# Dancing robot toy with a cat pilot

**Who it is for**
- Children from 3 years, bought as an impulse gift. Our toy brand sells it and has it made under contract.
- It must catch the eye on a shop table: switch it on and it performs.

**What it is**
- A battery toy robot that side-steps, sways, swings its arms, lights up and plays a tune.
- Character: an egg-shaped space suit with a pilot, half cat and half machine, behind a clear visor. One hand is a glove, the other a claw. A wind-up key on the crown is an ornament. Part of the chest is see-through and shows lit machinery.

**Performance**
- At least 60 sways a minute on fresh cells.
- A child can turn each arm to any angle, and it stays there.
- One switch stops everything. Wherever it stops in its step, the toy stands by itself, also on a 5 degree slope.
- It dances on tables and smooth hard floors indoors.

**Size and supply**
- At most 200 mm high, 160 mm wide and 120 mm deep; at most 350 g with cells.
- Three AA cells (IEC LR6, up to 14.5 x 50.5 mm), 4.5 V; 2 W in play.

**Rough handling**
- A child will hold a leg while it dances. Nothing may break, and it dances on when let go.
- An arm or leg withstands a pull of 70 N.
- It survives falls from a table.
- A cell put in backwards makes no contact. The battery door opens only with a tool, and no loose part of it can get lost.

**Standards**
- EN 71-1, ASTM F963 and IEC 62115, age 3 and up.

**Volume and cost**
- 100,000 a year.
- A cheap product: cost decides between solutions that work equally well.
- Processes and suppliers are open.

The designer's answer:

## What the dance asks for

I plan on 310 g, so 3 N rests on one foot in mid-step. With a crank throw of 3 mm, lifting the toy takes 3 N x 3 mm = 9 mN m. With sway and friction I estimate 14 mN m, still to be tested.

The hard cases come from the child: a leg held while the motor runs, and a 70 N pull on a limb.

## One motor for five movements

| Choice | Option | Result |
|---|---|---|
| Drive | separate motors for legs, sway and arms | 3 x 0.3 A x 4.5 V = 4 W; the limit is 2 W |
| | **one 130-size motor, three cranks** | 0.3 A for all movements |
| Body | shell fixed to the gearbox | the body only follows the feet, and the arms need a drive of their own |
| | **shell rocks on the gearbox** | one pivot and one crank give the sway, which also swings the arms |
| Blocked leg | fuse only | the teeth carry the motor's full torque until it trips, and a leg turned by hand still forces the train |
| | **slipping clutch** | limits both |

So the gearbox is the chassis. Legs hang on its back, the shell rocks about a pin low down, and two forks on it move the arms.

## From 11,000 rpm to a step

Spur gears of module 0.5 with 10:39, 10:42, 10:48 and 24:36 teeth give 118 to 1. The cranks turn at 11,000 / 118 = 93 rpm.

Three equal 36-tooth crank wheels stand in a row, 18 mm apart. The middle one rocks the body and drives both neighbours, so the leg cranks turn the same way without idlers. They are set 180 degrees apart: one foot rises as the other goes down.

Each leg has an eye on its crank pin and a slot on a fixed post 37 mm lower. The pin's 6 mm of sideways travel tips the leg by atan(6/37) = 9 degrees. At the floor, 56 mm below the post, the foot moves 56 x 6/37 = 9 mm, so the feet spread and close by 18 mm. That makes the side-step.

The sway pin runs in a slot in front of the battery well, 43 mm above the pivot: atan(3/43) = 4 degrees each way.

## When a child holds the leg

The third wheel is loose on its pinion's sleeve. A spring presses its three ridges into notches with 45 degree flanks.

| At | Needed | Coupling slips at | Motor gives |
|---|---|---|---|
| Cranks | 14 mN m (estimate) | 35 to 41 mN m | 1 mN m x 118 x 0.65 = 77 mN m |
| Shoulder | about 2 mN m (9 g arm, 25 mm out) | 9 mN m or more | by the sway |

The clutch spring gives 0.47 N/mm x 4.7 mm = 2.2 N. At 7 mm radius, with friction of 0.2, the ridges start to climb at 2.2 x 7 x 1.5 x 36/24 = 35 mN m. A collar pressed up to a shoulder sets the spring, so nobody adjusts it.

A 70 N pull turns the crank, slipping the clutch, until its pin is at the bottom. Then the pin carries it: 70 N x 3.5 mm / 12 mm³ = 20 MPa in bending. Even doubled by the notch at its root, that is below acetal's 60 MPa.

## Arms that swing and can be set

Each arm sits on a lever whose sleeve turns in the seam of the shells. The lever's peg, at 12.5 mm radius, lies in a fork 35 mm from the middle. Four degrees of sway shift it 2.4 mm, so the arm swings 11 degrees each way.

A spring clamps arm and lever together with 4.6 N/mm x 2.5 mm = 11 N. Friction at about 4 mm radius then holds 11 x 0.2 x 4 = 9 mN m, and the spring's end rubs too: enough for the arm's weight, and it yields to a hand before the peg suffers.

## Feet that grip in one place

A sole rubbered all over would hold the feet as they spread. Each foot therefore stands on a 7.4 mm rubber pad under the toe and two hard studs, one near the back of the heel. The pad grips on the foot that the toy leans on. The underside rises toward the inner heel, because the tipping leg lowers that side.

## Cells, current and plugs

Three cells stand side by side in a well in the back. The motor sits in front of the gearbox, because the cells pull the toy backward. Each plus contact lies behind lips that pass only a cell's pip. The door has a tongue and one screw, kept by a clip on its waist.

The motor draws 1.2 A at the start, too much for a 0.5 A slide switch. The switch therefore carries lamps, sound and the gate of a MOSFET that feeds the motor. A diode and a resettable fuse protect the supply. The three plugs on the sound board have six, three and two ways, so there is only one way to seat all three. The motor's leads have a slack loop, since the shell rocks about the gearbox.

## Materials and processes at 100,000 a year

| Pieces | Material | Process, and what it asks |
|---|---|---|
| Shells, hip pan, door, bezel, key, chest relief, pilot, arm halves, legs, shoes, soles, gearbox, motor cap | ABS | injection moulding; mostly 1.4 to 1.8 mm walls, draft, cored bosses |
| Visor, chest window, eye lens, claw prongs | PC | injection moulding; clear or tinted |
| Gears, cranks, clutch, arm hubs and levers | acetal | injection moulding; runs on plastic and steel |
| Axles, pivot pin | steel C10C | wire cut and pointed; pin headed |
| Cell contacts | steel DC01, nickel | stamping |
| Cell springs | spring steel, nickel | coiling |
| Arm and clutch springs | stainless steel 304 | coiling |
| Backdrop; grip pads | card; rubber | die cutting |
| Sound and lamp boards | FR4 | etched and soldered |

Motor, speaker, switch, five colour-changing LEDs, connectors, door clip and 37 tapping screws are bought.

## Building and opening it

1. Axles, gears, clutch and cranks drop into the front gearbox half from behind. The back half closes it.
2. Motor, cap and legs follow. The hip pan slides up over the legs and takes the pivot pin.
3. The rear shell, with contacts, switch, speaker and sound board, goes on from behind. The motor is plugged in, and arms and key are laid in the seam.
4. The finished front shell is offered up, its lamps are plugged in, and six screws from the back close the body.
5. Feet, cells and door come last.

For repair, those six screws open the body. Visor, bezel and chest window are held by glued pegs and stay with the front shell.

## Check against the brief

| Target | Verdict |
|---|---|
| 200 x 160 x 120 mm | met: 178 high, 142 wide, 104 deep; about 152 wide when it leans with one arm up |
| 350 g | 310 g estimated; to be weighed |
| Three AA cells, 4.5 V | met: 15.2 mm pitch for 14.5 mm cells; one of 50.5 mm leaves its spring 4.8 mm, about 3 mm when solid |
| 2 W in play | 0.4 A x 4.5 V = 1.8 W estimated on average, but 0.51 A x 4.5 V = 2.3 W at the sound's peaks; to be tested, and lamps or sound turned down if the average passes 2 W |
| 60 sways a minute | 93 calculated on fresh cells, and an estimated 79 or more after the losses in diode and fuse; to be tested |
| Arms stay where set | 9 against 2 mN m; to be tested for wear |
| One switch stops all | met: it also cuts the motor's MOSFET |
| Stands on a 5 degree slope | estimated limit 10 degrees; to be tested |
| Dances on tables and smooth floors | not shown: try the pads' grip, and change their size or rubber if the feet slide |
| Held leg | clutch slips at 41 mN m, below the motor's 77; to be tested |
| 70 N pull, falls | to be tested, above all the arm's screw; its load when the hand is pulled sideways must be worked out first |
| Reversed cell makes no contact | met: lips 6.2 mm apart keep its flat end about 0.5 mm off the button |
| Door needs a tool, screw kept | met: cross-head screw, whose 4 mm clip can't pass the 2.6 mm hole |
| EN 71-1, ASTM F963, IEC 62115 | to be tested |
| Low cost | not costed; moulds, parts and assembly to be priced before release |

A single motor leaves two weak spots, which the toy brand has yet to judge. The toy can't walk straight: each step also twists it, more so on slippery floors, so it goes round in a small ring. And half-used cells slow the dance to an estimated 62 to 70 sways a minute, close to the minimum asked of fresh ones.

design.py (build123d, millimetres) builds the pieces and their assembly, and ends with product, the parts list, where each made piece names the folder of its shop programs. Part 1 of 3:

FILE: design.py
"""A battery toy that side-steps, sways, swings its arms, lights up and plays a tune.

The gearbox is the chassis. Its three cranks lift the legs in turn and rock the egg-shaped shell; two forks on it swing the arms.
+x is the robot's left and -y its front. Pieces of the shell are drawn upright, about the egg's axis.
"""

from functools import cache
from math import acos, asin, atan, atan2, cos, degrees, radians, sin, sqrt, tan

from build123d import *


# Moulding and screws
WALL, THIN = 1.8, 1.5  # shells; inner walls and small pieces
DRAFT, PIN_DRAFT, LEAD_IN = 1, 0.6, 0.3
PLAY, GAP = 0.25, 0.1  # running fits; seams
SCREW_D, PILOT_D, PC_PILOT_D, CLEAR_D, BOSS_D, WELL_D = 2.3, 1.8, 1.9, 2.6, 4.8, 4.9  # tapping screws in bosses
SCREW_L, SHELL_SCREW_L, FLANGED_SCREW, SWITCH_SCREW = 8, 10, 6, (2, 6)
GRIP, PILOT_DEPTH = SCREW_L - THIN, SCREW_L - THIN + 0.8

# Egg
EGG_R, EGG_BOTTOM, EGG_WAIST, EGG_TOP = 50, 32, 92, 167  # round in plan
EGG_LOW = [(0, EGG_BOTTOM), (32, EGG_BOTTOM), (EGG_R, 51), (EGG_R, 70), (EGG_R, EGG_WAIST)]
EGG_HIGH = [(EGG_R, EGG_WAIST), (EGG_R, 130), (47, 149), (26, EGG_TOP), (0, EGG_TOP)]
POLE_FLAT, PAN_KEY = 3, 5.6
SEAM_Z, PAN_FLANGE = 45, 3  # the hip pan's edge, and how far its flange runs on inside the shells
LINER, LINER_END = 4, 101  # depth of the wall under the window's crown, and its lower edge
STEP_X, LEDGE, LEDGE_BOTTOM = -0.3, 2.5, 51  # the edge of the white half, and the ledge along it that the window lies on
WINDOW_SEAT, WINDOW_PEGS, CROWN_SOCKET = WALL + GAP / 2, [(0.9, 66), (0.9, 84)], 2
LINER_RIBS, LINER_RIB_W = (61, 36, -8), 1.6  # degrees round the visor; the window lies on them too
LINER_PANELS, PANEL_H = [(78, 90, 41.6), (46, 61, 43.2), (29, 36, 43.6)], 0.7  # degrees from and to, and reach from the visor's middle
CROWN_SCREW, CHEST_SCREW, HIP_SCREW = (10, 159), (38.5, 105), (41, 69)  # x and z of the pairs that close the shells
BOSS_MEET, SPIGOT = -10, 0.8  # y where the flank bosses meet, and how deep each enters its tube
CLOSING_SCREWS = [(side * x, z, y) for (x, z), y in ((CROWN_SCREW, 0), (CHEST_SCREW, BOSS_MEET), (HIP_SCREW, BOSS_MEET)) for side in (-1, 1)]

# Visor and cockpit. Insets run along the skin from the bezel's outer edge.
VISOR_HALF, VISOR_BOTTOM, VISOR_MID, VISOR_TOP = 42.7, 89.2, 117, 154.6
VISOR_APEX = (0, 0, 112)  # the bezel's edges point at it
RIM, BEZEL_BAND, FLANGE_INSET, POCKET_INSET = 1.1, 4.8, 3.4, 7
RECESS, BEZEL_PROUD, FLANGE_T = 1.6, 0.7, 1.1
DOME_CENTRE, DOME_R, DOME_T = (0, -11.5, 115), 42.5, 1.3
RIVETS, RIVET_D = 16, 2
PEG_ANGLES, PEG_D, PEG_L = (58, 122, 238, 302), 2, 3.5
COCKPIT_Y, COCKPIT_DRAFT, CARD_T = -15, 1.2, 0.5

# Pilot. Pods: x, z, half width, half height, y of the front
HEAD = (0, 121, 24.3, 19.6, -43, 16)
CHEST = (0, 103.8, 17, 5.4, -34, 5)
PAW = (18.6, 106, 5.9, 4.1, -38, 5)
EAR = (16.5, 135.5, 7.5, 7.5, -31, 4)
MECH_EAR = [(-4, 133.6), (-17.5, 144.5), (-22.4, 125), (-10, 123)]
PILOT_WALL, PILOT_DRAFT, FACE_RELIEF = 1.4, 1.5, 0.9
PILOT_SCREW, PILOT_SEAT = (8.5, 130.5), -30
EYE, EYE_LAMP_Y = (-10.7, 117.5), -34
GOGGLE = [(-0.7, 130.3), (-9, 131), (-17, 128), (-21, 121), (-18.5, 114), (-11, 111), (-4.5, 113.5), (-0.7, 116.5)]
GOGGLE_T, GOGGLE_PEGS = 1.3, [(-3.2, 123), (-15.5, 125.5)]
MECH_VENT, MECH_STUD = (-15.2, 110, 3.4, 1.6), (-6.5, 134.2, 3)  # x, z and size

# Chest relief
RELIEF_TURN, RELIEF_SPAN, RELIEF_BOTTOM = 30, (0.5, 66), 46.5
RING_LAMP, RING_D, LOW_LAMPS = (12.7, 76.5), 16.5, [(u, 54) for u in (-12.5, 2, 16.5)]
RELIEF_SCREWS, EAR_W = [(-5.5, 60), (-5.5, 81)], 6
LAMP_BOARD_Y, LAMP_BOARD_SCREWS = -28, [(-9, 63), (2, 77)]
LAMP_BOARD = [(-15.5, 50.8), (18.3, 50.8), (20.5, 53.5), (20.5, 81), (-3, 81), (-15.5, 66)]
FEED_PADS, EYE_PADS, WIRE_PITCH, WIRE_HOLE = (9, 67), (-1, 69), 3.6, 0.6
BOARD_T, BOARD_HOLE, LEAD_HOLE = 1.2, 2.7, 0.9
LED_D, LED_PITCH, LED_LEAD, RING_LAMP_LIFT = 5, 2.54, 4.5, 2.6  # 5 mm LED (T-1 3/4)

# Key
KEY_Z, KEY_LEAN, KEY_T, KEY_WEB = 156.2, 41, 4, 2.4
KEY_LOBE, KEY_LOBE_R, KEY_HOLE, KEY_NECK, KEY_TANG, KEY_RIM = (8.6, 11.6), 6.2, 6.4, 11.6, 8, 1.8

# Arms, drawn from the shoulder axis in the middle of the egg
SHOULDER_Z, PAD_X, ARM_X, ARM_WALL, ARM_FACE, ARM_SPIGOT = 92, 46.2, 50.5, 1.4, 1.8, 2
GLOVE_COLLAR, ELBOW_R, ELBOW_BEND, ELBOW_TURN, WRIST_BLEND = (22, 2.8), 8.5, 9, 95, 3
FIST = (-60.2, -32, 11.6, 9)  # x, z, radius, half height
THUMB, FINGERS = (-56.8, -32, 2.8, 6, 12.8), (-52.8, -29.6, 3.4, 6.2, 9.6)  # x, z, half width, half height, depth
GLOVE_SCREWS = [(-60.5, -3.5), (-60, -30)]
CLAW_COLLAR, CLAW_DISC, CLAW_BUTTON = (19.5, 1.4), (61, -0.5, 14.4, 8), 7.8
CLAW_BLOCK = [(51.5, 7.4), (58.5, 7.4), (58.5, -7.6), (51.5, -7.6)]
CLAW_UPPER = [(52.6, -2), (67.4, -2), (67.4, -20), (52.6, -20)]
CLAW_FORE = [(51.7, -19), (68.3, -19), (69.6, -35.8), (49.2, -35.8)]
CLAW_RIBS, CLAW_LENS, LENS_FACETS = (-10.4, -13.5, -16.6), (59.5, -27.3, 7), 12
CLAW_SCREWS = [CLAW_DISC[:2], (60, -14)]
PRONG = [(4.7, -33), (8.3, -33), (8.3, -36), (10.6, -36), (11.5, -38.6), (8.6, -46.8), (6.2, -46.8), (5.2, -43)]
PRONG_T, YOKE_T = 4.4, 3
GLOVE_POSE, CLAW_POSE = -3, 8  # degrees forward

# Shoulder couplings
SLEEVE_D, STEM_D, NECK, HUB_END, HUB_HEAD_D = 11, 5, 5.2, 42.3, 9.2
LEVER_R, LEVER_PEG_D, LEVER_PEG_END, SLEEVE_FLOOR = 12.5, 3, 29.5, 1.5
ARM_SPRING = dict(wire=0.8, outer=7.2, active_coils=3, free_length=9.2, fitted_length=ARM_X - SLEEVE_FLOOR - HUB_END)
FORK_X, FORK_T, FORK_PLAY, FORK_TIP = 35, 2, 0.4, -16

# Shoes, drawn for the left foot
SHOE_OUTLINE = [(24, -38), (36, -34.5), (44.5, -24.5), (47.5, -10), (46, 5), (41.5, 19), (33, 27), (22, 28), (12.5, 23.5), (8, 13), (7, 0), (7, -14), (8.6, -27.5), (14.5, -35.8)]
SHOE_APEX, SHOE_DOME, SHOE_FULLNESS, SOLE_TOP = (21.5, 6.5), 21.2, 0.8, 5
COLLAR_ROWS = [(8, 9.6, 39, -4, 21.6), (40, 12.4, 30.2, 0.4, 19)]  # z, x from and to, y from and to
COLLAR_TOP, COLLAR_SLOPE, COLLAR_DIP, COLLAR_BLEND = 30.8, 25, 8, 3
COLLAR_LIP, COLLAR_RECESS = 0.8, 1  # the rim's flat, and how far the deck lies under it
SHOE_SCREW, SHOE_SEAT, ANKLE_Z = (27, -12), 15, 9
# Each foot stands on a rubber pad under the toe and two hard studs, and its sole rises toward the inner heel
PAD_AT, PAD_D, PAD_T, STUDS, STUD_R = (27, -31), 7.4, 2, [(17, -30), (25, 23)], 4
SOLE_LOW, SOLE_RISE = (40, -30, 1.2), (1.8, 1.5)  # a point of the underside; degrees inward and rearward

# Gearbox
MODULE, BACKLASH = 0.5, 0.1
MOTOR_TEETH, CLUTCH_TEETH, DRIVE_TEETH, CRANK_TEETH = 10, 48, 24, 36
FIRST_WHEEL, FIRST_PINION, SECOND_WHEEL, SECOND_PINION = 39, 10, 42, 10  # the first wheel clears the second's post by 0.6, the second the clutch's collar by 0.5
BOX_FRONT, BOX_SPLIT, BOX_BACK, BOX_WALL = -10, -1, 7, 1.6
FIRST_Y, SECOND_Y, CLUTCH_Y, CRANK_Y = -7.4, -4.6, -1.8, 2.1  # front faces of the wheels
WHEEL_W, PINION_W, MOTOR_PINION_W, CRANK_W, FLANGE_W = 2, 3.2, 4, 2.8, 1.4
BOX_BOTTOM, PIVOT_Z, CRANK_Z, GUIDE_Z, THROW = 44, 50, 93, 56, 3
JOURNAL_D, CRANK_PIN_D, CRANK_STUB, GEAR_BORE = 12, 5, (3.4, 5), 2.15  # the stub's size at its tip and in the wheel
AXLE_D, AXLE_L, CLUTCH_AXLE_L, AXLE_SEAT_D, AXLE_POST_D, AXLE_POINT, AXLE_PLAY = 2, 14.5, 17.5, 2.1, 4.2, 0.2, 0.3
CLUTCH_SLEEVE_D, CLUTCH_FLANGE_D, DOG_H, DOG_SPAN, DOG_RELIEF = 4.8, 15, 0.5, (5, 7), 0.4  # the dogs' radii, and their room in the notches toward the axis
CLUTCH_COLLAR_D, CLUTCH_COLLAR_L, COLLAR_SEAT_D, COLLAR_PRESS, DRIVE_HOLLOW_D = 6, 1.8, 4, 0.08, 8.2
BOX_SCREWS = [(side * x, z) for x, z in ((9, 102), (15, 51)) for side in (-1, 1)]
PIVOT_D, PIVOT_L, PIVOT_HEAD, LUG_T, LUG_W = 3, 24, (5, 1.2), 2, 11
MOTOR_D, MOTOR_FLATS, MOTOR_L, MOTOR_NOSE, MOTOR_SHAFT, PINION_BORE = 20, 15, 25, 6, 9.5, 1.95
MOTOR_TAG = (7.2, 2.5)  # from the axis, and length
CAP_EAR, CAP_SEAT = 15, -17
LEG_W, LEG_FRONT, LEG_BACK, LEG_WALL, KNEE_W, SHIN_FRONT, SHIN_TOP = 9, 7.8, 14.2, 2, 12.6, 5, 39.5
PIN_END, BOX_SEAT = LEG_BACK + 0.3, BOX_SPLIT - SPIGOT - THIN
CLUTCH_SPRING = dict(wire=0.4, outer=5.8, active_coils=3, free_length=9.2, fitted_length=CLUTCH_Y - (BOX_FRONT + BOX_WALL + AXLE_PLAY + CLUTCH_COLLAR_L))

# The back
CELL_D, CELL_L, CELL_PITCH = 14.3, 50.3, 15.2  # AA, IEC LR6: 14.5 x 50.5 at most
WELL_Z, WELL_FLOOR, WELL_HALF_W = 85.6, 21, 22.7
CONTACT_T, CONTACT_W, CONTACT_H, BUTTON_D, BUTTON_H = 0.3, 11, 14, 2, 0.8
TAG_W, TAG_L, TAG_HOLE, CONTACT_CORNER = 3, 4.5, (-3.1, 1.2), 0.5
CELL_SPRING = dict(wire=0.5, outer=4.8, active_coils=4, free_length=8.2, fitted_length=5)  # 4.2 N on the shortest cell; it goes solid unharmed
GUIDE_H, GUIDE_SLOT, GUIDE_FACE, MINUS_GAP, PLUS_GAP = 11, 0.45, 1.7, 8.8, 6.2  # a plus button lies 0.5 behind lips that pass only the 5.5 mm pip of IEC LR6
CONTACT_NOTCH = GUIDE_H + 0.3
CELL_MARK, SIGN, MARK_DEPTH = (9, 32), (5, 1.2), 0.3  # the polarity marks of IEC 62115
BARB = [(0, 6), (0.23, 8), (0, 8.2)]  # on each edge of a contact; it bites into the guide
DOOR_HALF_W, DOOR_BOTTOM, DOOR_TOP, DOOR_T, DOOR_SCREW_Z, DOOR_SEAT, DOOR_TONGUE = 26, 54.5, 124, 1.5, 119.3, 43.5, 12
DOOR_SCREW_L, WAIST_D, WAIST_L = 12, 1.5, 7.2  # the thread leaves its boss before it meets the clip that keeps the screw in the door
CLIP_D, CLIP_T, CLIP_ROOM_D = 4, 0.4, 4.8  # DIN 6799, size 1.5
SPEAKER_Z, SPEAKER_D, SPEAKER_Y, SPEAKER_T = 140, 27, 29.5, 4.5
SWITCH_AT, SWITCH_Y, SWITCH_EARS, SWITCH_TRAVEL, SWITCH_KNOB = (-34.5, 87), 27, 15, 3, 3
SOUND_BOARD, SOUND_BOARD_Y, SOUND_BOARD_SCREWS = (-21, 21, 120, 145), 21.5, [(-17, 130), (17, 130)]
# One plug each for the rear shell's loom, the gearbox and the front shell. No two have as many ways, so they can't change places.
SOCKETS, SOCKET_Z = {"loom": (-11.2, 6), "motor": (0, 2), "lamps": (8.2, 3)}, 124  # x of the middle, and ways
LEADS = {"switch": ("loom", 1, 2), "speaker": ("loom", 3, 4), "battery": ("loom", 5, 6), "motor": ("motor", 1, 2), "lamps": ("lamps", 1, 3)}  # socket, and pins of plus and minus
SOCKET_PITCH, SOCKET_HOLE, SOCKET_PIN, PLUGGED_H = 2, 0.75, 0.6, 8  # JST PH
WIRE_D, WIRE_BEND = 1, 3.6  # 26 AWG
MOTOR_CLIP, FEED_CLIP, EYE_CLIP, MINUS_CLIPS = (-22, 101), (17.5, 108), (9, 104), (-8, (82, 104))


def toward(start, distance, angle):
    return start[0] + distance * cos(radians(angle)), start[1] + distance * sin(radians(angle))


def centres(teeth, other):
    return MODULE * (teeth + other) / 2


SECOND_WAY, FIRST_WAY, MOTOR_WAY = 287, 179, 124
CRANK_X = centres(CRANK_TEETH, CRANK_TEETH)
CLUTCH_AT = (0, CRANK_Z - centres(DRIVE_TEETH, CRANK_TEETH))
SECOND_AT = toward(CLUTCH_AT, centres(SECOND_PINION, CLUTCH_TEETH), SECOND_WAY)
FIRST_AT = toward(SECOND_AT, centres(FIRST_PINION, SECOND_WHEEL), FIRST_WAY)
MOTOR_AT = toward(FIRST_AT, centres(MOTOR_TEETH, FIRST_WHEEL), MOTOR_WAY)
CRANKS_AT = [(x, CRANK_Z) for x in (-CRANK_X, 0, CRANK_X)]
CAP_SCREWS = [(MOTOR_AT[0], MOTOR_AT[1] + way * CAP_EAR) for way in (-1, 1)]
LEG_X, LEG_Y = CRANK_X + THROW, (LEG_FRONT + LEG_BACK) / 2
SWAY_CRANK = -180 / CRANK_TEETH
SWAY_PIN = toward((0, CRANK_Z), THROW, SWAY_CRANK)
SWAY = degrees(atan2(SWAY_PIN[0], SWAY_PIN[1] - PIVOT_Z))
PLUS_SEAT, MINUS_SEAT = CONTACT_T + BUTTON_H, CONTACT_T + CELL_SPRING["fitted_length"]
WELL_HALF_H = (PLUS_SEAT + CELL_L + MINUS_SEAT) / 2
CELLS = [(-CELL_PITCH, 1), (0, -1), (CELL_PITCH, 1)]  # x, and the end of the well (1 at the top) that has the plus
PILOT_BACK = COCKPIT_Y - CARD_T


# ---------------------------------------------------------------- plain features


def slope(angle):
    return tan(radians(angle))


def bore(x, z, y0, y1, d):
    """A plain cylinder along y."""
    return Solid.make_cylinder(d / 2, abs(y1 - y0), Plane((x, y0, z), z_dir=(0, y1 - y0, 0)))


def cone(x, z, y0, y1, d0, d1):
    return Solid.make_cone(d0 / 2, d1 / 2, abs(y1 - y0), Plane((x, y0, z), z_dir=(0, y1 - y0, 0)))


def post(x, z, root, tip, d):
    """A drafted post along y, d across at its tip."""
    return cone(x, z, tip, root, d, d + 2 * abs(root - tip) * slope(PIN_DRAFT))


def lead_in(x, z, mouth, floor, d):
    return cone(x, z, mouth, mouth + (LEAD_IN if floor > mouth else -LEAD_IN), d + 2 * LEAD_IN + 0.1, d - 0.1)


def cored_hole(x, z, mouth, floor, d):
    """A drafted hole along y with a lead-in, d across at its floor."""
    return post(x, z, mouth, floor, d).fuse(lead_in(x, z, mouth, floor, d + 2 * abs(floor - mouth) * slope(PIN_DRAFT)))


def pilot_hole(x, z, mouth, floor, d=PILOT_D):
    """A cored hole for a tapping screw, d across in the middle of the screw's grip."""
    return cored_hole(x, z, mouth, floor, d - (2 * abs(floor - mouth) - GRIP) * slope(PIN_DRAFT))


def wire_clip(x, z, wall, way, leads=2):
    """Two ribs on a wall that pinch the leads running up between them."""
    half = leads * WIRE_D / 2 - 0.06
    return [prism(rectangle(*sorted((x + side * half, x + side * (half + 1.2))), z - 2, z + 2), wall - way * 0.2, wall + way * 2.5, PIN_DRAFT) for side in (-1, 1)]


def upright(shape):
    """Stands a feature that was drawn along y on the floor: its y becomes z, its z becomes -y."""
    return shape.rotate(Axis.X, 90)


def rectangle(x0, x1, z0, z1, r=0):
    return polygon([(x0, z0), (x1, z0), (x1, z1), (x0, z1)], r)


def polygon(points, r=0):
    face = Face(Wire.make_polygon(points))
    face = face if face.normal_at().Z > 0 else Face(Wire.make_polygon(points[::-1]))
    return face.fillet_2d(r, face.vertices()) if r else face


def prism(face, root, tip, draft=DRAFT):
    """A sketch in x and z, drawn out along y from root to tip and narrowing by the draft."""
    way = (0, 0, abs(tip - root))
    solid = Solid.extrude_taper(face, way, draft) if draft else Solid.extrude(face, way)
    solid = solid if tip < root else solid.mirror(Plane.XY)
    return solid.transform_shape(Plane.XZ.offset(-root).reverse_transform)


def box(x0, x1, y0, y1, z0, z1):
    return Solid.make_box(x1 - x0, y1 - y0, z1 - z0, Plane((x0, y0, z0)))


def other_half(shape):
    return shape.mirror(Plane.XZ)


def other_side(shape):
    return shape.mirror(Plane.YZ)


# ---------------------------------------------------------------- the egg


@cache
def meridian():
    return Wire([Edge.make_bezier(*poles) for poles in (EGG_LOW, EGG_HIGH)])


def egg_point(run, depth=0):
    """The point at a depth under the skin, a run from the bottom of the egg, in the plane y = 0."""
    share = min(run / meridian().length, 1)
    at, along = meridian().position_at(share), meridian().tangent_at(share)
    return Vector(at.X - depth * along.Y, 0, at.Y + depth * along.X)


@cache
def run_at(z, depth=0):
    low, high = 0, meridian().length
    while high - low > 0.001:
        middle = (low + high) / 2
        low, high = (middle, high) if egg_point(middle, depth).Z < z else (low, middle)
    return low


def skin_y(x, z, depth=0):
    """How far before and behind the middle the skin lies."""
    return sqrt(egg_point(run_at(z, depth), depth).X ** 2 - x * x)


def egg_line(depth, start, end):
    steps = max(round((end - start) / 7), 4)
    ways = [meridian().tangent_at(min(run / meridian().length, 1)) for run in (start, end)]
    return Edge.make_spline([egg_point(start + (end - start) * k / steps, depth) for k in range(steps + 1)], [(way.X, 0, way.Y) for way in ways], scale=False)


def wall_section(outer, inner, start, end):
    lines = [egg_line(depth, start, end) for depth in (outer, inner)]
    return Face(Wire([*lines, *(Edge.make_line(lines[0] @ t, lines[1] @ t) for t in (0, 1))]))


def turned(section, angle=-180):
    """A section swept about the egg's axis; half a turn gives the front half."""
    return Solid.revolve(section, abs(angle), Axis((0, 0, 0), (0, 0, angle)))


@cache
def egg(depth=0):
    """The front half of the egg, a depth under the skin."""
    line = egg_line(depth, run_at(SEAM_Z) - 12 - depth, meridian().length - POLE_FLAT)
    return turned(Face(Wire([line, *Wire.make_polygon([line @ 1, (0, 0, (line @ 1).Z), (0, 0, (line @ 0).Z), line @ 0], close=False).edges()])))


@cache
def back(depth=0):
    return egg(depth).rotate(Axis.Z, 180)


@cache
def below_seam():
    """What the shells leave to the hip pan."""
    outer, inner = (egg_point(run_at(SEAM_Z) + GAP / 2, depth) for depth in (-6, WALL + 0.3))
    return turned(Face(Wire.make_polygon([(0, 0, 20), (outer.X, 0, 20), outer, inner, (0, 0, inner.Z + 3)])), 360).rotate(Axis.Z, 90)


def left_of(x):
    """All to the robot's left of the white half's edge, which has draft."""
    return Solid.extrude(polygon([(x + 5 * slope(DRAFT), 5), (70, 5), (70, -70), (x - 70 * slope(DRAFT), -70)]), (0, 0, 190))


def visor_point(angle, inset, depth=0):
    """A point of the visor's outline on the skin."""
    high = VISOR_TOP - VISOR_MID - 0.87 * inset if sin(radians(angle)) > 0 else VISOR_MID - VISOR_BOTTOM - 1.05 * inset
    x, z = (VISOR_HALF - 0.6 * inset) * cos(radians(angle)), VISOR_MID + high * sin(radians(angle))
    return Vector(x, -skin_y(x, z, depth), z)


def visor_outline(inset, y, way):
    """The visor's outline carried to the plane y, each point along its own way."""

    def at(angle):
        p = visor_point(angle, inset)
        return p + way(p) * ((y - p.Y) / way(p).Y)

    starts = range(20, 380, 60)
    return Wire([Edge.make_spline([at(a + 15 * k) for k in range(5)], [(at(b + 3) - at(b - 3)) * 2.5 for b in (a, a + 60)], parameters=list(range(5)), scale=False) for a in starts])


def drawn(draft):
    return lambda p: Vector(0, 1, 0) + Vector(p.X, 0, p.Z - VISOR_MID).normalized() * slope(draft)


@cache
def visor_prism(inset, draft=DRAFT, end=3):
    """The outline drawn along y, widening toward the back by the draft."""
    return Solid.make_loft([visor_outline(inset, y, drawn(draft)) for y in (-60, end)], ruled=True)


@cache
def visor_cone(inset):
    """The outline drawn square to the skin."""
    return Solid.make_loft([visor_outline(inset, y, lambda p: p - Vector(VISOR_APEX)) for y in (-8, -60)], ruled=True)


def cockpit(wall=0):
    return visor_prism(POCKET_INSET - 1.3 * wall, -COCKPIT_DRAFT, COCKPIT_Y + wall)


def bezel_pegs():
    return [visor_point(angle, FLANGE_INSET - 0.6, RECESS) for angle in PEG_ANGLES]


def key_place():
    at = egg_point(run_at(KEY_Z))
    return Pos(-at.X, 0, at.Z) * Rot(0, -KEY_LEAN, 0)


def key_notch():
    return key_place() * box(-KEY_TANG / 2 - GAP, KEY_TANG / 2 + GAP, -KEY_T / 2 - GAP, KEY_T / 2 + GAP, -3, 2)


@cache
def shoulder_pad():
    """The flat that a left arm lever bears on, inside the front half."""
    with BuildPart() as pad:
        add(prism(rectangle(PAD_X, 56, SHOULDER_Z - 8.5, SHOULDER_Z + 8.5), 0, -25, -PIN_DRAFT))
        add(egg(WALL / 2), mode=Mode.INTERSECT)
    return pad.part


def shoulder_bore():
    return Solid.make_cylinder((SLEEVE_D + PLAY) / 2, 7, Plane((PAD_X - 1, 0, SHOULDER_Z), z_dir=(1, 0, 0)))


def trough(grow=0):
    """The hollow in the crown where the window's upper boss lies."""
    x, z = CROWN_SCREW
    r = BOSS_D / 2 + 0.6 + grow
    return prism(rectangle(x - r, x + r, z - r, z + 15, r - 0.2), -32, -THIN + grow, PIN_DRAFT)


@cache
def front_form(level, window=False):
    """The front shell's outside (level 0), its room (1), or a surface within its walls."""
    thin = THIN * level
    with BuildPart() as form:
        add(egg(WALL * level))
        with BuildPart(mode=Mode.PRIVATE) as liner:
            add(egg(LINER + thin))
            if window:
                split(bisect_by=Plane((0, 0, LINER_END), z_dir=(0, slope(DRAFT), 1)))
        with BuildPart(mode=Mode.SUBTRACT):
            add(left_of(STEP_X - thin))
            add(visor_prism(-RIM + 1.5 * thin), mode=Mode.SUBTRACT)
            add(liner.part, mode=Mode.SUBTRACT)
            if level:
                split(bisect_by=Plane((0, -38, SEAM_Z + 5.5), z_dir=(0, -slope(DRAFT), 1)))
        with BuildPart(mode=Mode.SUBTRACT):
            add(visor_prism(-RIM, -DRAFT) if level else visor_cone(-GAP))
            add(egg(RECESS + thin), mode=Mode.SUBTRACT)
        add(cockpit(thin), mode=Mode.SUBTRACT)
        add(trough(thin * 0.95), mode=Mode.SUBTRACT)
    return form.part


def ear_y(x, z):
    """The face of a boss for the chest relief."""
    return round(PILOT_DEPTH + 1.4 - skin_y(x, z), 1)


def pilot_screws():
    return [(side * PILOT_SCREW[0], PILOT_SCREW[1]) for side in (-1, 1)]


def about_visor(reach, angle):
    return toward((0, VISOR_MID), reach, angle)


def window_seat():
    """What the window lies on: a ledge along the white half with an eye for each peg, and ribs between the liner's panels."""
    with BuildPart() as seat:
        add(left_of(STEP_X - 0.5) - left_of(STEP_X + LEDGE))
        split(bisect_by=Plane.XY.offset(LEDGE_BOTTOM))
        add([post(x, z, -35, -52, PEG_D + 2.4) for x, z in WINDOW_PEGS])
        for angle in LINER_RIBS:
            add(prism(Pos(0, VISOR_MID) * Rot(0, 0, angle) * rectangle(35, 52, -LINER_RIB_W / 2, LINER_RIB_W / 2), 1, -40, PIN_DRAFT))
        add(egg(WINDOW_SEAT), mode=Mode.INTERSECT)
        with BuildPart():
            add([prism(polygon([about_visor(30, start), *(about_visor(reach, start + (end - start) * k / 3) for k in range(4)), about_visor(30, end)]), -5, -40, 0) for start, end, reach in LINER_PANELS])
            add(egg(LINER - PANEL_H), mode=Mode.INTERSECT)
        add([visor_prism(0.5 - RIM), trough(0.1), egg(LINER + 0.5), egg(LINER - 0.2) & box(-10, 10, -60, 0, 0, LINER_END)], mode=Mode.SUBTRACT)
    return seat.part


def make_front_shell():
    bosses = [(x, z, y + SPIGOT) for x, z, y in CLOSING_SCREWS if x < 0 or z == CHEST_SCREW[1]] + [(x, z, ear_y(x, z)) for x, z in RELIEF_SCREWS]
    with BuildPart() as shell:
        add(front_form(0, window=True))
        add(front_form(1), mode=Mode.SUBTRACT)
        add(below_seam(), mode=Mode.SUBTRACT)
        with BuildPart():
            add([post(x, z, -50, y, BOSS_D) for x, z, y in bosses])
            add(front_form(0.5), mode=Mode.INTERSECT)
        add(post(-CROWN_SCREW[0], CROWN_SCREW[1], -1, SPIGOT, BOSS_D))
        for x, z, y in bosses:
            floor = 0.2 - skin_y(abs(x) + 1, z + (1 if z > EGG_WAIST else -1), WALL if x < 0 else LINER + THIN)
            add(pilot_hole(x, z, y, min(max(floor, y - 18), y - PILOT_DEPTH)), mode=Mode.SUBTRACT)
        # The window's seat, the holes for its pegs and the socket for its upper boss
        add([window_seat(), post(*CROWN_SCREW, -1, -THIN - CROWN_SOCKET, BOSS_D + 2.6)])
        add([bore(x, z, -52, -skin_y(x, z, LINER + THIN + 0.5), PEG_D + PLAY) for x, z in WINDOW_PEGS], mode=Mode.SUBTRACT)
        add([cored_hole(*CROWN_SCREW, -THIN - CROWN_SOCKET, -THIN, BOSS_D + PLAY), bore(*CROWN_SCREW, -3, 1, CLEAR_D)], mode=Mode.SUBTRACT)
        # Posts for the pilot, and the way in for the eye's wires
        for x, z in pilot_screws():
            add(post(x, z, COCKPIT_Y + 0.5, PILOT_SEAT, WELL_D + 2.6))
            add([post(x, z, COCKPIT_Y + 2, PILOT_SEAT + THIN, WELL_D), bore(x, z, PILOT_SEAT - 1, COCKPIT_Y, CLEAR_D)], mode=Mode.SUBTRACT)
        add(bore(*EYE, COCKPIT_Y - 1, COCKPIT_Y + 3, 6), mode=Mode.SUBTRACT)
        add([bore(p.X, p.Z, p.Y - 3, p.Y + PEG_L + 1, PEG_D + PLAY) for p in bezel_pegs()], mode=Mode.SUBTRACT)
        add([other_side(shoulder_pad()), *(rib for at in (FEED_CLIP, EYE_CLIP) for rib in wire_clip(*at, COCKPIT_Y + THIN, 1))])
        add([other_side(shoulder_bore()), key_notch()], mode=Mode.SUBTRACT)
    return shell.part


def make_chest_window():
    """The see-through skin on the robot's left, one moulding from crown to hip. Its pegs and upper boss locate it on the front shell."""
    bosses = [(*CROWN_SCREW, -THIN), (*HIP_SCREW, BOSS_MEET + SPIGOT)]
    with BuildPart() as window:
        add(egg())
        add(egg(WALL), mode=Mode.SUBTRACT)
        add(left_of(STEP_X + GAP), mode=Mode.INTERSECT)
        add([visor_prism(-RIM - 0.15), below_seam()], mode=Mode.SUBTRACT)
        with BuildPart():
            add([post(x, z, -35, y, BOSS_D) for x, z, y in bosses])
            for x, z in WINDOW_PEGS:
                tip = -skin_y(x, z, LINER - 0.5)
                add([bore(x, z, -52, tip - LEAD_IN, PEG_D), cone(x, z, tip - LEAD_IN, tip, PEG_D, PEG_D - 2 * LEAD_IN)])
            add(egg(WALL / 2), mode=Mode.INTERSECT)
        add([pilot_hole(x, z, y, 0.2 - skin_y(x + 1, z + 1, WALL), PC_PILOT_D) for x, z, y in bosses], mode=Mode.SUBTRACT)
        add(shoulder_pad())
        add(shoulder_bore(), mode=Mode.SUBTRACT)
    return window.part


def door_outline(grow=0):
    return rectangle(-DOOR_HALF_W - grow, DOOR_HALF_W + grow, DOOR_BOTTOM - grow, DOOR_TOP + grow, 6 + grow)


def battery_well(wall=0):
    face = rectangle(-WELL_HALF_W - wall, WELL_HALF_W + wall, WELL_Z - WELL_HALF_H - wall, WELL_Z + WELL_HALF_H + wall)
    return prism(face, WELL_FLOOR - wall, 55, -PIN_DRAFT)


def switch_pocket(wall=0):
    x, z = SWITCH_AT
    return prism(rectangle(x - 4 - wall, x + 4 + wall, z - 4.6 - wall, z + 4.6 + wall, 1.5 + wall), SWITCH_Y + THIN - wall, 45, -DRAFT)


def tongue_way(bottom):
    return box(-DOOR_TONGUE / 2 - 0.2, DOOR_TONGUE / 2 + 0.2, 36, 56, bottom, DOOR_BOTTOM + 6)


def screw_well(x, z, y, wall=0):
    """The tube of a closing screw, which meets its boss at y."""
    return post(x, z, 45, y + (SPIGOT + THIN) * (1 - wall / 1.3), WELL_D + 2 * wall)


@cache
def rear_form(level):
    """The rear shell's outside (level 0), its room (1), or a surface within its walls."""
    with BuildPart() as form:
        add(back(WALL * level))
        with BuildPart(mode=Mode.SUBTRACT):
            add(prism(door_outline(0.15 + THIN * level), 30, 55, -DRAFT))
            add(back(DOOR_T + PLAY + THIN * level), mode=Mode.SUBTRACT)
            if level:
                add(tongue_way(45), mode=Mode.SUBTRACT)
        add([battery_well(THIN * level), switch_pocket(THIN * level)], mode=Mode.SUBTRACT)
        add(post(0, DOOR_SCREW_Z, 55, DOOR_SEAT - THIN * level, 7.6 + 2.4 * level), mode=Mode.SUBTRACT)
    return form.part


def contact_seats():
    """x of the middle, width and end (1 at the top) of the four contacts."""
    return [(-CELL_PITCH, CONTACT_W, 1), (CELL_PITCH / 2, CONTACT_W + CELL_PITCH, 1), (-CELL_PITCH / 2, CONTACT_W + CELL_PITCH, -1), (CELL_PITCH, CONTACT_W, -1)]


def contact_guides(x, end, gap):
    """Two hooks at one end of a cell. The contact slides in behind their lips, which stand a gap apart."""
    wall, lip = WELL_Z + end * WELL_HALF_H, (gap - CONTACT_W) / 2
    hook = [(0, 0.6), (2.6, 0.6), (2.6, -GUIDE_FACE), (lip, -GUIDE_FACE), (lip, -GUIDE_SLOT), (0, -GUIDE_SLOT)]
    return [prism(polygon([(x + side * (CONTACT_W / 2 + 0.04 + u), wall + end * v) for u, v in hook]), WELL_FLOOR - 0.2, WELL_FLOOR + GUIDE_H, PIN_DRAFT) for side in (-1, 1)]


def cell_mark(x, plus):
    """The outline of a cell with its pip, and a sign at each end."""
    width, length = CELL_MARK
    with BuildSketch() as mark:
        with Locations((x, WELL_Z)):
            Rectangle(width, length)
        with Locations((x, WELL_Z + plus * length / 2)):
            Rectangle(width / 2, 4)
        with Locations(*((x, WELL_Z + end * (length - width) / 2) for end in (-1, 1))):
            Rectangle(*SIGN, mode=Mode.SUBTRACT)
        with Locations((x, WELL_Z + plus * (length - width) / 2)):
            Rectangle(*SIGN, rotation=90, mode=Mode.SUBTRACT)
    return mark.sketch.face()


def switch_screws():
    return [(SWITCH_AT[0], SWITCH_AT[1] + way * SWITCH_EARS / 2) for way in (-1, 1)]


def sound_holes():
    return [(0, SPEAKER_Z)] + [toward((0, SPEAKER_Z), r, 360 * k / count) for r, count in ((4.6, 6), (9.2, 12)) for k in range(count)]


def make_rear_shell():
    floor = WELL_FLOOR - THIN
    bosses = [(*at, SOUND_BOARD_Y + BOARD_T, PILOT_D) for at in SOUND_BOARD_SCREWS] + [(*at, SWITCH_Y, 0.8 * SWITCH_SCREW[0]) for at in switch_screws()]
    with BuildPart() as shell:
        add(rear_form(0))
        add(rear_form(1), mode=Mode.SUBTRACT)
        add([below_seam(), tongue_way(DOOR_BOTTOM - 0.45)], mode=Mode.SUBTRACT)
        # Tubes, bosses, the speaker's ring and the hip pan's key, cut back to the wall
        with BuildPart():
            add(post(0, SPEAKER_Z, 50, SPEAKER_Y - 3, SPEAKER_D + 3))
            add(post(0, SPEAKER_Z, SPEAKER_Y - 3, 50, SPEAKER_D - 0.1), mode=Mode.SUBTRACT)
            for angle in range(45, 360, 90):
                add(prism(rectangle(11.8, 14.3, -0.5, 0.5), SPEAKER_Y, 50, -PIN_DRAFT).rotate(Axis.Y, angle).translate((0, 0, SPEAKER_Z)))
            add([post(x, z, 50, y, BOSS_D) for x, z, y, _ in bosses])
            add([screw_well(*at, 1.3) for at in CLOSING_SCREWS])
            add(prism(rectangle(-PAN_KEY / 2 + 0.2, PAN_KEY / 2 - 0.2, SEAM_Z + 2.5, SEAM_Z + 4.2), 34, 45, -PIN_DRAFT))
            add(rear_form(0.5), mode=Mode.INTERSECT)
        add([screw_well(*at, 1.3) & box(-60, 60, -20, 1, 0, 190) for at in CLOSING_SCREWS if at[2] < 0])
        add(post(*CROWN_SCREW, 2, 0, BOSS_D))
        for x, z, y in CLOSING_SCREWS:
            add([screw_well(x, z, y), bore(x, z, y - 1, y + 4, CLEAR_D)], mode=Mode.SUBTRACT)
            if (x, z) != CROWN_SCREW:
                add([bore(x, z, y - 1, y + SPIGOT, BOSS_D + PLAY), lead_in(x, z, y, y + SPIGOT, BOSS_D + PLAY)], mode=Mode.SUBTRACT)
        add([pilot_hole(x, z, y, max(min(skin_y(abs(x) + 1, z + 1, WALL), y + 16), y + 6.1), d) for x, z, y, d in bosses], mode=Mode.SUBTRACT)
        add([bore(x, z, SPEAKER_Y + 1, 50, 2) for x, z in sound_holes()], mode=Mode.SUBTRACT)
        # The slot that the sway crank's pin runs in
        half = (CRANK_PIN_D + PLAY) / 2
        add(prism(rectangle(-half - 1.5, half + 1.5, CRANK_Z - THROW - half - 2, CRANK_Z + THROW + half + 2, half + 1.4), floor + 0.2, BOX_BACK + 1.6, PIN_DRAFT))
        add(prism(rectangle(-half, half, CRANK_Z - THROW - half - 0.5, CRANK_Z + THROW + half + 0.5, half - 0.2), PIN_END, floor, PIN_DRAFT), mode=Mode.SUBTRACT)
        add(prism(rectangle(-half, half, CRANK_Z - THROW - half - 0.5, CRANK_Z + THROW + half + 0.5, half - 0.2), PIN_END, BOX_BACK, -PIN_DRAFT), mode=Mode.SUBTRACT)
        add([rib for z in MINUS_CLIPS[1] for rib in wire_clip(MINUS_CLIPS[0], z, floor, -1, leads=1)])
        # Ribs between the cells, their polarity marks, the guides of the contacts and the slots for their tags
        for side in (-1, 1):
            add(prism(rectangle(side * CELL_PITCH / 2 - 0.7, side * CELL_PITCH / 2 + 0.7, WELL_Z - 20, WELL_Z + 20), WELL_FLOOR - 0.2, WELL_FLOOR + 3.8))
        for x, plus in CELLS:
            add(prism(cell_mark(x, plus), WELL_FLOOR, WELL_FLOOR - MARK_DEPTH, 0), mode=Mode.SUBTRACT)
            add([*contact_guides(x, plus, PLUS_GAP), *contact_guides(x, -plus, MINUS_GAP)])
        for x, width, end in contact_seats():
            wall = WELL_Z + end * WELL_HALF_H
            if width == CONTACT_W:
                add(prism(rectangle(x - TAG_W / 2 - 0.3, x + TAG_W / 2 + 0.3, *sorted((wall, wall - end * 1.1))), WELL_FLOOR, floor - 1, 0), mode=Mode.SUBTRACT)
        # The door's boss with room for the clip and the loosened thread, the switch's slot and the seats of arms and key
        thread, tip, half = DOOR_SEAT + DOOR_T - WAIST_L, DOOR_SEAT + DOOR_T - DOOR_SCREW_L, CLIP_ROOM_D / 2 + 1.4
        add(prism(rectangle(-half, half, WELL_Z + WELL_HALF_H + 0.6, DOOR_SCREW_Z + half, 1), DOOR_SEAT - 1, thread - THIN, PIN_DRAFT))
        add(post(0, DOOR_SCREW_Z, thread - 1, tip - 2.2, BOSS_D))
        add([post(0, DOOR_SCREW_Z, DOOR_SEAT, thread, CLIP_ROOM_D), pilot_hole(0, DOOR_SCREW_Z, thread, tip - 0.8)], mode=Mode.SUBTRACT)
        x, z = SWITCH_AT
        add(box(x - 1.9, x + 1.9, SWITCH_Y - 1, SWITCH_Y + 2, z - 3.5, z + 3.5), mode=Mode.SUBTRACT)
        add([other_half(shoulder_pad()), shoulder_pad().rotate(Axis.Z, 180)])
        add([shoulder_bore(), other_side(shoulder_bore()), key_notch()], mode=Mode.SUBTRACT)
    return shell.part


def door_hinge():
    """y and z of the line that the door turns about as it comes off."""
    return skin_y(0, DOOR_BOTTOM, 0.5), DOOR_BOTTOM


def make_battery_door():
    with BuildPart() as door:
        add(back())
        add(prism(door_outline(), 30, 55, -PIN_DRAFT), mode=Mode.INTERSECT)
        add(back(DOOR_T), mode=Mode.SUBTRACT)
        # The tongue that hooks under the shell
        with BuildPart():
            add(prism(rectangle(-DOOR_TONGUE / 2, DOOR_TONGUE / 2, DOOR_BOTTOM - 2, DOOR_BOTTOM + 2.1), 30, 55, 0))
            add(back(DOOR_T / 2), mode=Mode.INTERSECT)
            add([back(WALL + 1.4), box(-DOOR_TONGUE, DOOR_TONGUE, 30, 55, DOOR_BOTTOM - 3, DOOR_BOTTOM - 0.2) - back(WALL + 0.1)], mode=Mode.SUBTRACT)
        # The ribs that hold the cells down, and the screw's cup
        with BuildPart():
            for z in (WELL_Z - 15, WELL_Z + 15):
                add(prism(rectangle(-19, 19, z - 0.5, z + 0.5), WELL_FLOOR + CELL_D + 0.5, 52, -PIN_DRAFT))
            add(post(0, DOOR_SCREW_Z, 52, DOOR_SEAT, 7.2))
            add(back(DOOR_T / 2), mode=Mode.INTERSECT)
        add([post(0, DOOR_SCREW_Z, 52, DOOR_SEAT + DOOR_T, WELL_D), bore(0, DOOR_SCREW_Z, DOOR_SEAT - 1, 50, CLEAR_D)], mode=Mode.SUBTRACT)
    return door.part


def lug_faces():
    """y of the inner face of each lug of the hip pan, and the way outward."""
    return [(BOX_FRONT - 0.3, -1), (BOX_BACK + 0.3, 1)]


@cache
def pan_wall(outer, inner, start, end):
    return turned(wall_section(outer, inner, start, end), 360)


def make_hip_pan():
    seam = run_at(SEAM_Z) - GAP / 2
    with BuildPart() as pan:
        with BuildSketch(Plane.XZ):
            add(Plane.XZ.to_local_coords(wall_section(0, WALL, 0, seam)))
            add(Plane.XZ.to_local_coords(wall_section(WALL + 0.08, WALL + 1.5, seam - 2.5, seam + PAN_FLANGE)))
            add(Plane.XZ.to_local_coords(wall_section(WALL / 2, WALL + 0.5, seam - 2.5, seam)))
            add(polygon([(p.X, p.Z) for p in (egg_point(seam - 2.5, WALL + 1.5), egg_point(seam - 2.4, WALL / 2), egg_point(seam - 7.5, WALL - 0.3))]))
        revolve(axis=Axis.Z)
        # Lugs for the pivot pin, each with two gussets
        with BuildPart():
            for y, way in lug_faces():
                add(upright(prism(rectangle(-LUG_W / 2, LUG_W / 2, *sorted((-y, -y - way * LUG_T))), PIVOT_Z + 4, EGG_BOTTOM, -PIN_DRAFT)).translate((0, way * 0.1, 0)))
                for x in (-LUG_W / 2 + 1, LUG_W / 2 - 1):
                    gusset = upright(prism(rectangle(x - 0.5, x + 0.5, *sorted((-y - way, -y - way * 9))), PIVOT_Z - 4, EGG_BOTTOM, -PIN_DRAFT))
                    add(gusset.split(Plane((0, y + way * LUG_T, PIVOT_Z - 4.5), z_dir=(0, -way * 2, -1))))
            add(pan_wall(-5, WALL / 2, 0, 25), mode=Mode.SUBTRACT)
        add(bore(0, PIVOT_Z, -20, 20, PIVOT_D - 0.05), mode=Mode.SUBTRACT)
        # Notches for the pin and the rear shell's key, and the legs' slots
        add([box(-PAN_KEY / 2, PAN_KEY / 2, y, y + 20, SEAM_Z + 2.2, 55) for y in (-45, 25)], mode=Mode.SUBTRACT)
        for side in (-1, 1):
            slot = rectangle(*sorted((side * (LEG_X - LEG_W / 2 - 2.6), side * (LEG_X + KNEE_W / 2 + 2.6))), SHIN_FRONT - 0.9, LEG_BACK + 0.9, 1.5)
            add(Solid.extrude(slot, (0, 0, PIVOT_Z)), mode=Mode.SUBTRACT)
    return pan.part


# ---------------------------------------------------------------- visor and cockpit


def dome(depth=0):
    return Solid.make_sphere(DOME_R - depth, Plane(DOME_CENTRE, x_dir=(0, 1, 0), z_dir=(1, 0, 0)))


@cache
def visor_form(level):
    with BuildPart() as form:
        add(dome(DOME_T * level))
        add(visor_cone(2 - level), mode=Mode.INTERSECT)
        add(egg(RECESS - 0.02 - FLANGE_T * (1 - level)))
    return form.part


def make_visor():
    with BuildPart() as visor:
        add(visor_form(0))
        add(visor_form(1), mode=Mode.SUBTRACT)
        add(visor_prism(FLANGE_INSET), mode=Mode.INTERSECT)
        add([bore(p.X, p.Z, p.Y - 6, p.Y + 4, PEG_D + 0.5) for p in bezel_pegs()], mode=Mode.SUBTRACT)
    return visor.part


def make_bezel():
    with BuildPart() as bezel:
        add(egg(-BEZEL_PROUD))
        add(visor_cone(0), mode=Mode.INTERSECT)
        add([visor_cone(BEZEL_BAND), egg(RECESS - 0.03)], mode=Mode.SUBTRACT)
        # The rebate over the visor's flange
        with BuildPart(mode=Mode.SUBTRACT):
            add(visor_prism(FLANGE_INSET - 0.2))
            add(egg(RECESS - FLANGE_T - 0.06), mode=Mode.INTERSECT)
        with BuildPart():
            add([bore(p.X, p.Z, p.Y - 8, p.Y + PEG_L, PEG_D) for p in bezel_pegs()])
            add(egg(-0.1), mode=Mode.INTERSECT)
        for k in range(RIVETS):
            at = visor_point(90 + 360 * k / RIVETS, BEZEL_BAND / 2)
            out = (at - Vector(VISOR_APEX)).normalized()
            add(Solid.make_cone(RIVET_D / 2 + 0.4, RIVET_D / 2 - 0.45, 0.75, Plane(at + out * (BEZEL_PROUD - 0.4), out.cross(Vector(0, 1, 0)), out)))
    return bezel.part


def make_backdrop():
    with BuildPart() as card:
        with BuildSketch():
            add(Face(Plane.XZ.offset(-COCKPIT_Y).to_local_coords(visor_outline(POCKET_INSET + 0.4, COCKPIT_Y, drawn(-COCKPIT_DRAFT)))))
            with Locations(*pilot_screws(), EYE):
                Circle(4.1, mode=Mode.SUBTRACT)
        extrude(amount=CARD_T, dir=(0, 0, 1))
    return card.part

@cache
def pod(row, wall=0):
    """A domed, drafted lump of the pilot that stands on the backdrop: ovals along a Bezier flank, in four quarters."""
    x, z, a, b, front, depth = row
    a, b, front, depth, foot = a - wall, b - wall, front + wall, depth - wall, PILOT_BACK + 2 + wall / 4
    flank = [(foot, 1), (front + depth, 1), (front + 0.15 * depth, 1), (front, 0.6), (front, 0.08)]

    def pole(y, size, angle, weight):
        grow = (y - front - depth) * slope(PILOT_DRAFT)
        return x + (a + grow) * size * cos(radians(angle)) / weight, y, z + (b + grow) * size * sin(radians(angle)) / weight

    weights = [1, sqrt(0.5), 1]
    quarters = [Face.make_bezier_surface([[pole(*at, start + 45 * k, w) for k, w in enumerate(weights)] for at in flank], [weights] * len(flank)) for start in range(35, 395, 90)]
    ends = [Face(Wire([e for quarter in quarters for e in quarter.edges() if abs(e.center().Y - y) < 0.001])) for y in (foot, front)]
    return Solid(Shell(quarters + ends))


def mech_ear(wall=0):
    outline = polygon(MECH_EAR, 2.2)
    return prism(Face(outline.outer_wire().offset_2d(-wall)) if wall else outline, PILOT_BACK + 2 + wall / 4, EAR[4] + wall)


@cache
def pilot_form(side, wall):
    """One half of the pilot; side 1 is the cat and -1 the machine."""
    with BuildPart() as form:
        add([pod(HEAD, wall), pod(CHEST, wall), pod((side * PAW[0], *PAW[1:]), wall)])
        add(pod(EAR, wall) if side > 0 else mech_ear(wall))
        if wall:  # one room behind the chin, the chest and the paw
            add(prism(rectangle(*sorted((side * 6, side * 17.4)), 103.6, 112, 1), PILOT_BACK + 1, -29.5))
        else:
            split(bisect_by=Plane((0, PILOT_BACK, 0), z_dir=(0, -1, 0)))
    return form.part


def face_layer(sketch, outer, inner):
    """What a sketch cuts out of the head between two depths."""
    with BuildPart() as layer:
        add([prism(face, -24, -50, 0) for face in sketch.faces()])
        add(pod(HEAD, outer), mode=Mode.INTERSECT)
        add(pod(HEAD, inner), mode=Mode.SUBTRACT)
    return layer.part


def grin():
    """The mouth under its row of teeth."""
    points = [(-11 + 2.4 * k, 110.5 - 1.5 * (k % 2)) for k in range(11)]
    return polygon([*points, (14, 109.6), (11, 107.7), (2, 107.1), (-8, 107.5), (-11.8, 109.3)])


def pilot_seam(side):
    return Plane((side * GAP / 2, HEAD[4], 0), z_dir=(side, side * slope(PIN_DRAFT), 0))


def pilot_half(side):
    x, z = side * PILOT_SCREW[0], PILOT_SCREW[1]
    with BuildPart() as half:
        add(pilot_form(side, 0))
        add(face_layer(grin(), -FACE_RELIEF, PILOT_WALL / 2))
        add(pilot_form(side, PILOT_WALL), mode=Mode.SUBTRACT)
        with BuildPart():
            add(post(x, z, -50, PILOT_SEAT, BOSS_D))
            add(pod(HEAD, PILOT_WALL / 2), mode=Mode.INTERSECT)
        add(pilot_hole(x, z, PILOT_SEAT, PILOT_SEAT - PILOT_DEPTH), mode=Mode.SUBTRACT)
        split(bisect_by=pilot_seam(side))
    return half.part


def make_pilot_cat_half():
    with BuildSketch() as features:
        with BuildLine():
            brow = Line((1.6, 123.4), (18.6, 124.8))
            Spline(brow @ 1, (17.6, 117.5), (10.6, 113.4), (3.6, 116.6), brow @ 0)
        make_face()
        with Locations(Location((5.7, 129), 20)):
            Ellipse(2, 1.2)
    with BuildPart() as cat:
        add(pilot_half(1))
        add(face_layer(features.sketch, -FACE_RELIEF, PILOT_WALL / 3))
        add(cone(EAR[0] - 0.3, EAR[1] + 1.6, EAR[4] - 1, EAR[4] + 0.4, 8, 5.6) - pod(HEAD, -0.3), mode=Mode.SUBTRACT)
    return cat.part


def make_pilot_mech_half():
    with BuildSketch() as features:
        with Locations(Location(MECH_VENT[:2], -25)):
            RectangleRounded(*MECH_VENT[2:], 0.4)
        with Locations(MECH_STUD[:2]):
            Circle(MECH_STUD[2] / 2)
    with BuildPart() as mech:
        add(pilot_half(-1))
        add(face_layer(features.sketch, -FACE_RELIEF / 2, PILOT_WALL / 3))
        with BuildPart():
            add(post(*EYE, -50, EYE_LAMP_Y - 1, LED_D + 2.6))
            add(pod(HEAD, PILOT_WALL / 2), mode=Mode.INTERSECT)
        add(post(*EYE, EYE_LAMP_Y, -46, LED_D + 0.12), mode=Mode.SUBTRACT)
        add([bore(x, z, -30, -50, PEG_D + PLAY) & pod(HEAD, -1) - pod(HEAD, PILOT_WALL + 0.5) for x, z in GOGGLE_PEGS], mode=Mode.SUBTRACT)
    return mech.part


def make_eye_lens():
    with BuildSketch() as outline:
        with BuildLine():
            Spline(*GOGGLE)
            Line(GOGGLE[-1], GOGGLE[0])
        make_face()
    with BuildPart() as lens:
        add(face_layer(outline.sketch, -GOGGLE_T, -0.03))
        # Three stepped rings spread the lamp's light
        with BuildPart():
            add([cone(*EYE, -36, y, d + 0.6, d) for d, y in ((11, -43.8), (7.6, -44.4), (4, -45))])
            add(pod(HEAD, -GOGGLE_T / 2), mode=Mode.SUBTRACT)
        add(cone(*EYE, -35, -43, 8, 7), mode=Mode.SUBTRACT)
        with BuildPart():
            add([bore(x, z, -30, -50, PEG_D) for x, z in GOGGLE_PEGS])
            add(pod(HEAD, -GOGGLE_T / 2), mode=Mode.INTERSECT)
            add(pod(HEAD, PILOT_WALL + 0.3), mode=Mode.SUBTRACT)
    return lens.part


def unturned(shape):
    """From the shell's frame into the relief's."""
    return shape.rotate(Axis.Z, -RELIEF_TURN)


def relief_ear(x, z):
    """The tab that reaches from the relief's edge to a boss behind the white half, and the notch before it; in the shell's frame."""
    face, front = ear_y(x, z), -skin_y(0, z, LINER + THIN) - 6
    root = 4.8
    corner = root - (face - front) * slope(RELIEF_TURN + 2)
    plan = [(x - 3.2, face), (corner, face), (root, front), (root + 2.2, front), (corner + 0.6, face + THIN), (x - 3.2 - THIN * slope(RELIEF_TURN), face + THIN)]
    notch = [(corner - 10, face), (corner, face), (root, front), (root - 10, front)]
    return [Solid.extrude(polygon(outline), (0, 0, EAR_W)).translate((0, 0, z - EAR_W / 2)) for outline in (plan, notch)]


def machine_detail():
    """Panels, slats, ribs and pipes on the chest relief."""
    with BuildSketch() as detail:
        with Locations((-15.5, 81)):
            RegularPolygon(3.6, 8, rotation=22.5)
            Rectangle(4.4, 1.1, rotation=45, mode=Mode.SUBTRACT)
            Rectangle(4.4, 1.1, rotation=-45, mode=Mode.SUBTRACT)
        add(polygon([(-18.5, 69.5), (-13.2, 69.5), (-9.6, 66), (-9.6, 60), (-17, 60)], 0.6))
        add([rectangle(-8.4, -4.8, 76.5, 83, 0.6), *(rectangle(-8.6, -4.6, z - 0.6, z + 0.6) for z in (63.5, 68.5, 73.4))])
        add([polygon([(-3.4, z), (7.6, z - 4.6), (7.6, z - 3.4), (-3.4, z + 1.2)]) for z in (69.2, 71.6)])
        add([rectangle(u - 0.55, u + 0.55, 58.3, 65 - 0.2 * u) for u in (1.4, 3.8, 6.2, 8.6)])
        add([rectangle(12.8, 14.8, 61, 69), polygon([(18.6, 65), (18.6, 60.4), (17.4, 58.8), (18.4, 58), (19.9, 60), (19.9, 65)])])
        with Locations((14.2, 61), (-3.4, 60)):
            Circle(2.5)
            Circle(1, mode=Mode.SUBTRACT)
        with Locations(RING_LAMP):
            Circle(RING_D / 2)
            with PolarLocations(RING_D / 2, 8, -65, 160):
                Rectangle(2.4, 1.3)
            Circle(RING_D / 2 - 1.2, mode=Mode.SUBTRACT)
            Circle(RING_D / 2 - 2.4)
        add(polygon([(15.5, 86.5), (19.5, 85), (23.5, 94), (23.5, 97.5), (19, 94.5)], 0.5))
    return detail.sketch


def make_chest_relief():
    start, end = RELIEF_SPAN
    with BuildPart() as relief:
        add(turned(wall_section(LINER, LINER + THIN, run_at(RELIEF_BOTTOM), run_at(LINER_END - 0.6)), end - start).rotate(Axis.Z, start - 90 - RELIEF_TURN))
        with BuildPart():
            add([prism(face, -20, -55, 0) for face in machine_detail().faces()])
            add(egg(LINER - 0.7), mode=Mode.INTERSECT)
            add(egg(LINER + 0.5), mode=Mode.SUBTRACT)
        add(unturned(visor_prism(-RIM - 0.5)), mode=Mode.SUBTRACT)
        # The ring lamp's funnel and the posts of the lamp board
        with BuildPart():
            add(cone(*RING_LAMP, -34.5, -47, LED_D + 2.8, 14.5))
            add([post(u, z, -50, LAMP_BOARD_Y, BOSS_D) for u, z in LAMP_BOARD_SCREWS])
            add(egg(LINER + 0.7), mode=Mode.INTERSECT)
        add([cone(*RING_LAMP, -34.5, -47, LED_D + 0.4, 11.8), *(bore(u, z, -25, -45, LED_D + 0.5) for u, z in LOW_LAMPS)], mode=Mode.SUBTRACT)
        add([pilot_hole(u, z, LAMP_BOARD_Y, 0.3 - skin_y(abs(u) + 1, z - 1, LINER + THIN)) for u, z in LAMP_BOARD_SCREWS], mode=Mode.SUBTRACT)
        # Ears, and the notch for the chest window's boss
        for x, z in RELIEF_SCREWS:
            ear, notch = map(unturned, relief_ear(x, z))
            add(notch, mode=Mode.SUBTRACT)
            add(ear & egg(LINER + 0.3))
            at = Vector(x, ear_y(x, z) + THIN / 2, z).rotate(Axis.Z, -RELIEF_TURN)
            add(prism(rectangle(at.X - 1.5, at.X + 1.5, z - CLEAR_D / 2, z + CLEAR_D / 2, 1.1), at.Y + 3, at.Y - 3, 0), mode=Mode.SUBTRACT)
        add(prism(rectangle(21.2, 35, HIP_SCREW[1] - 3, HIP_SCREW[1] + 3, 1.5), -20, -50, 0), mode=Mode.SUBTRACT)
    return relief.part


def key_outline():
    x, z = KEY_LOBE
    with BuildSketch() as outline:
        with BuildLine():
            crest, jaw = toward(KEY_LOBE, KEY_LOBE_R, 108), toward(KEY_LOBE, KEY_LOBE_R, -68)
            lobe = ThreePointArc(crest, (x + KEY_LOBE_R, z), jaw)
            TangentArc(crest, (-crest[0], crest[1]), tangent=-(lobe % 0))
            neck = TangentArc(jaw, (KEY_NECK / 2, -1), tangent=lobe % 1)
            mirror([lobe, neck], Plane.YZ)
            Line((-KEY_NECK / 2, -1), (KEY_NECK / 2, -1))
        make_face()
    return outline.sketch.face()


def make_key():
    """Drawn lying flat, with the stem toward -y."""
    curve = 48
    with BuildPart() as key:
        extrude(key_outline(), KEY_T / 2, both=True)
        fillet([e for e in key.edges() if abs(e.center().Z) > KEY_T / 2 - 0.01 and e.center().Y > 0], 0.7)
        with BuildSketch() as field:
            add(Face(key_outline().outer_wire().offset_2d(-KEY_RIM)))
            with Locations(KEY_LOBE, (-KEY_LOBE[0], KEY_LOBE[1])):
                Circle(KEY_HOLE / 2 + 1.4, mode=Mode.SUBTRACT)
            with Locations((-3.3, 5.9)):
                Circle(1.3, mode=Mode.SUBTRACT)
            with Locations((0, 6.6), (2, 6.6), (4, 5.8)):
                Rectangle(0.8, 2.2, mode=Mode.SUBTRACT)
        for way in (-1, 1):
            extrude(Pos(0, 0, way * KEY_WEB / 2) * field.sketch, KEY_T, dir=(0, 0, way), mode=Mode.SUBTRACT)
        with Locations(KEY_LOBE, (-KEY_LOBE[0], KEY_LOBE[1])):
            Cylinder(KEY_HOLE / 2, KEY_T, mode=Mode.SUBTRACT)
        with Locations((0, -curve)):
            Cylinder(curve + GAP, KEY_T + 1, mode=Mode.SUBTRACT)
        # The tang and its head are caught in the seam of the shells
        with BuildSketch(Plane.XY.offset(-KEY_T / 2)) as tang:
            with Locations((0, -3.5)):
                Rectangle(KEY_NECK + 1, 2.6)
            with Locations((0, -curve)):
                Circle(curve - WALL - 0.2, mode=Mode.INTERSECT)
            with Locations((0, -1.6)):
                Rectangle(KEY_TANG, 4)
        extrude(tang.sketch, KEY_T)
    return key.part


# ---------------------------------------------------------------- arms


def spindle(x, y, z, r, half_length):
    """An upright ellipsoid."""
    with BuildPart() as lump:
        with BuildSketch(Plane.XZ):
            Ellipse(r, half_length)
            split(bisect_by=Plane.YZ)
        revolve(axis=Axis.Z)
    return lump.part.rotate(Axis.Z, 90).translate((x, y, z))


def shoulder_face(side, wall):
    """The flat that faces the shell; it falls away from the seam by the draft."""
    return Plane((side * (ARM_X + wall), 0, 0), z_dir=(side, slope(PIN_DRAFT), 0))


def collar(side, size):
    d, width = size
    with BuildPart() as disc:
        with Locations(Plane.YZ.offset(side * (ARM_X + width / 2 - 0.5))):
            Cylinder(d / 2, width + 1)
        fillet(disc.edges().filter_by(GeomType.CIRCLE).sort_by(Axis.X)[-1 if side > 0 else 0], width * 0.6)
    return disc.part


def knuckle(x, z, half_width, half_height, depth):
    with BuildPart() as lump:
        add(prism(rectangle(x - half_width, x + half_width, z - half_height, z + half_height, half_width - 0.2), 0, -depth))
        fillet(lump.faces().sort_by(Axis.Y)[0].edges(), half_width - 0.7)
    return lump.part
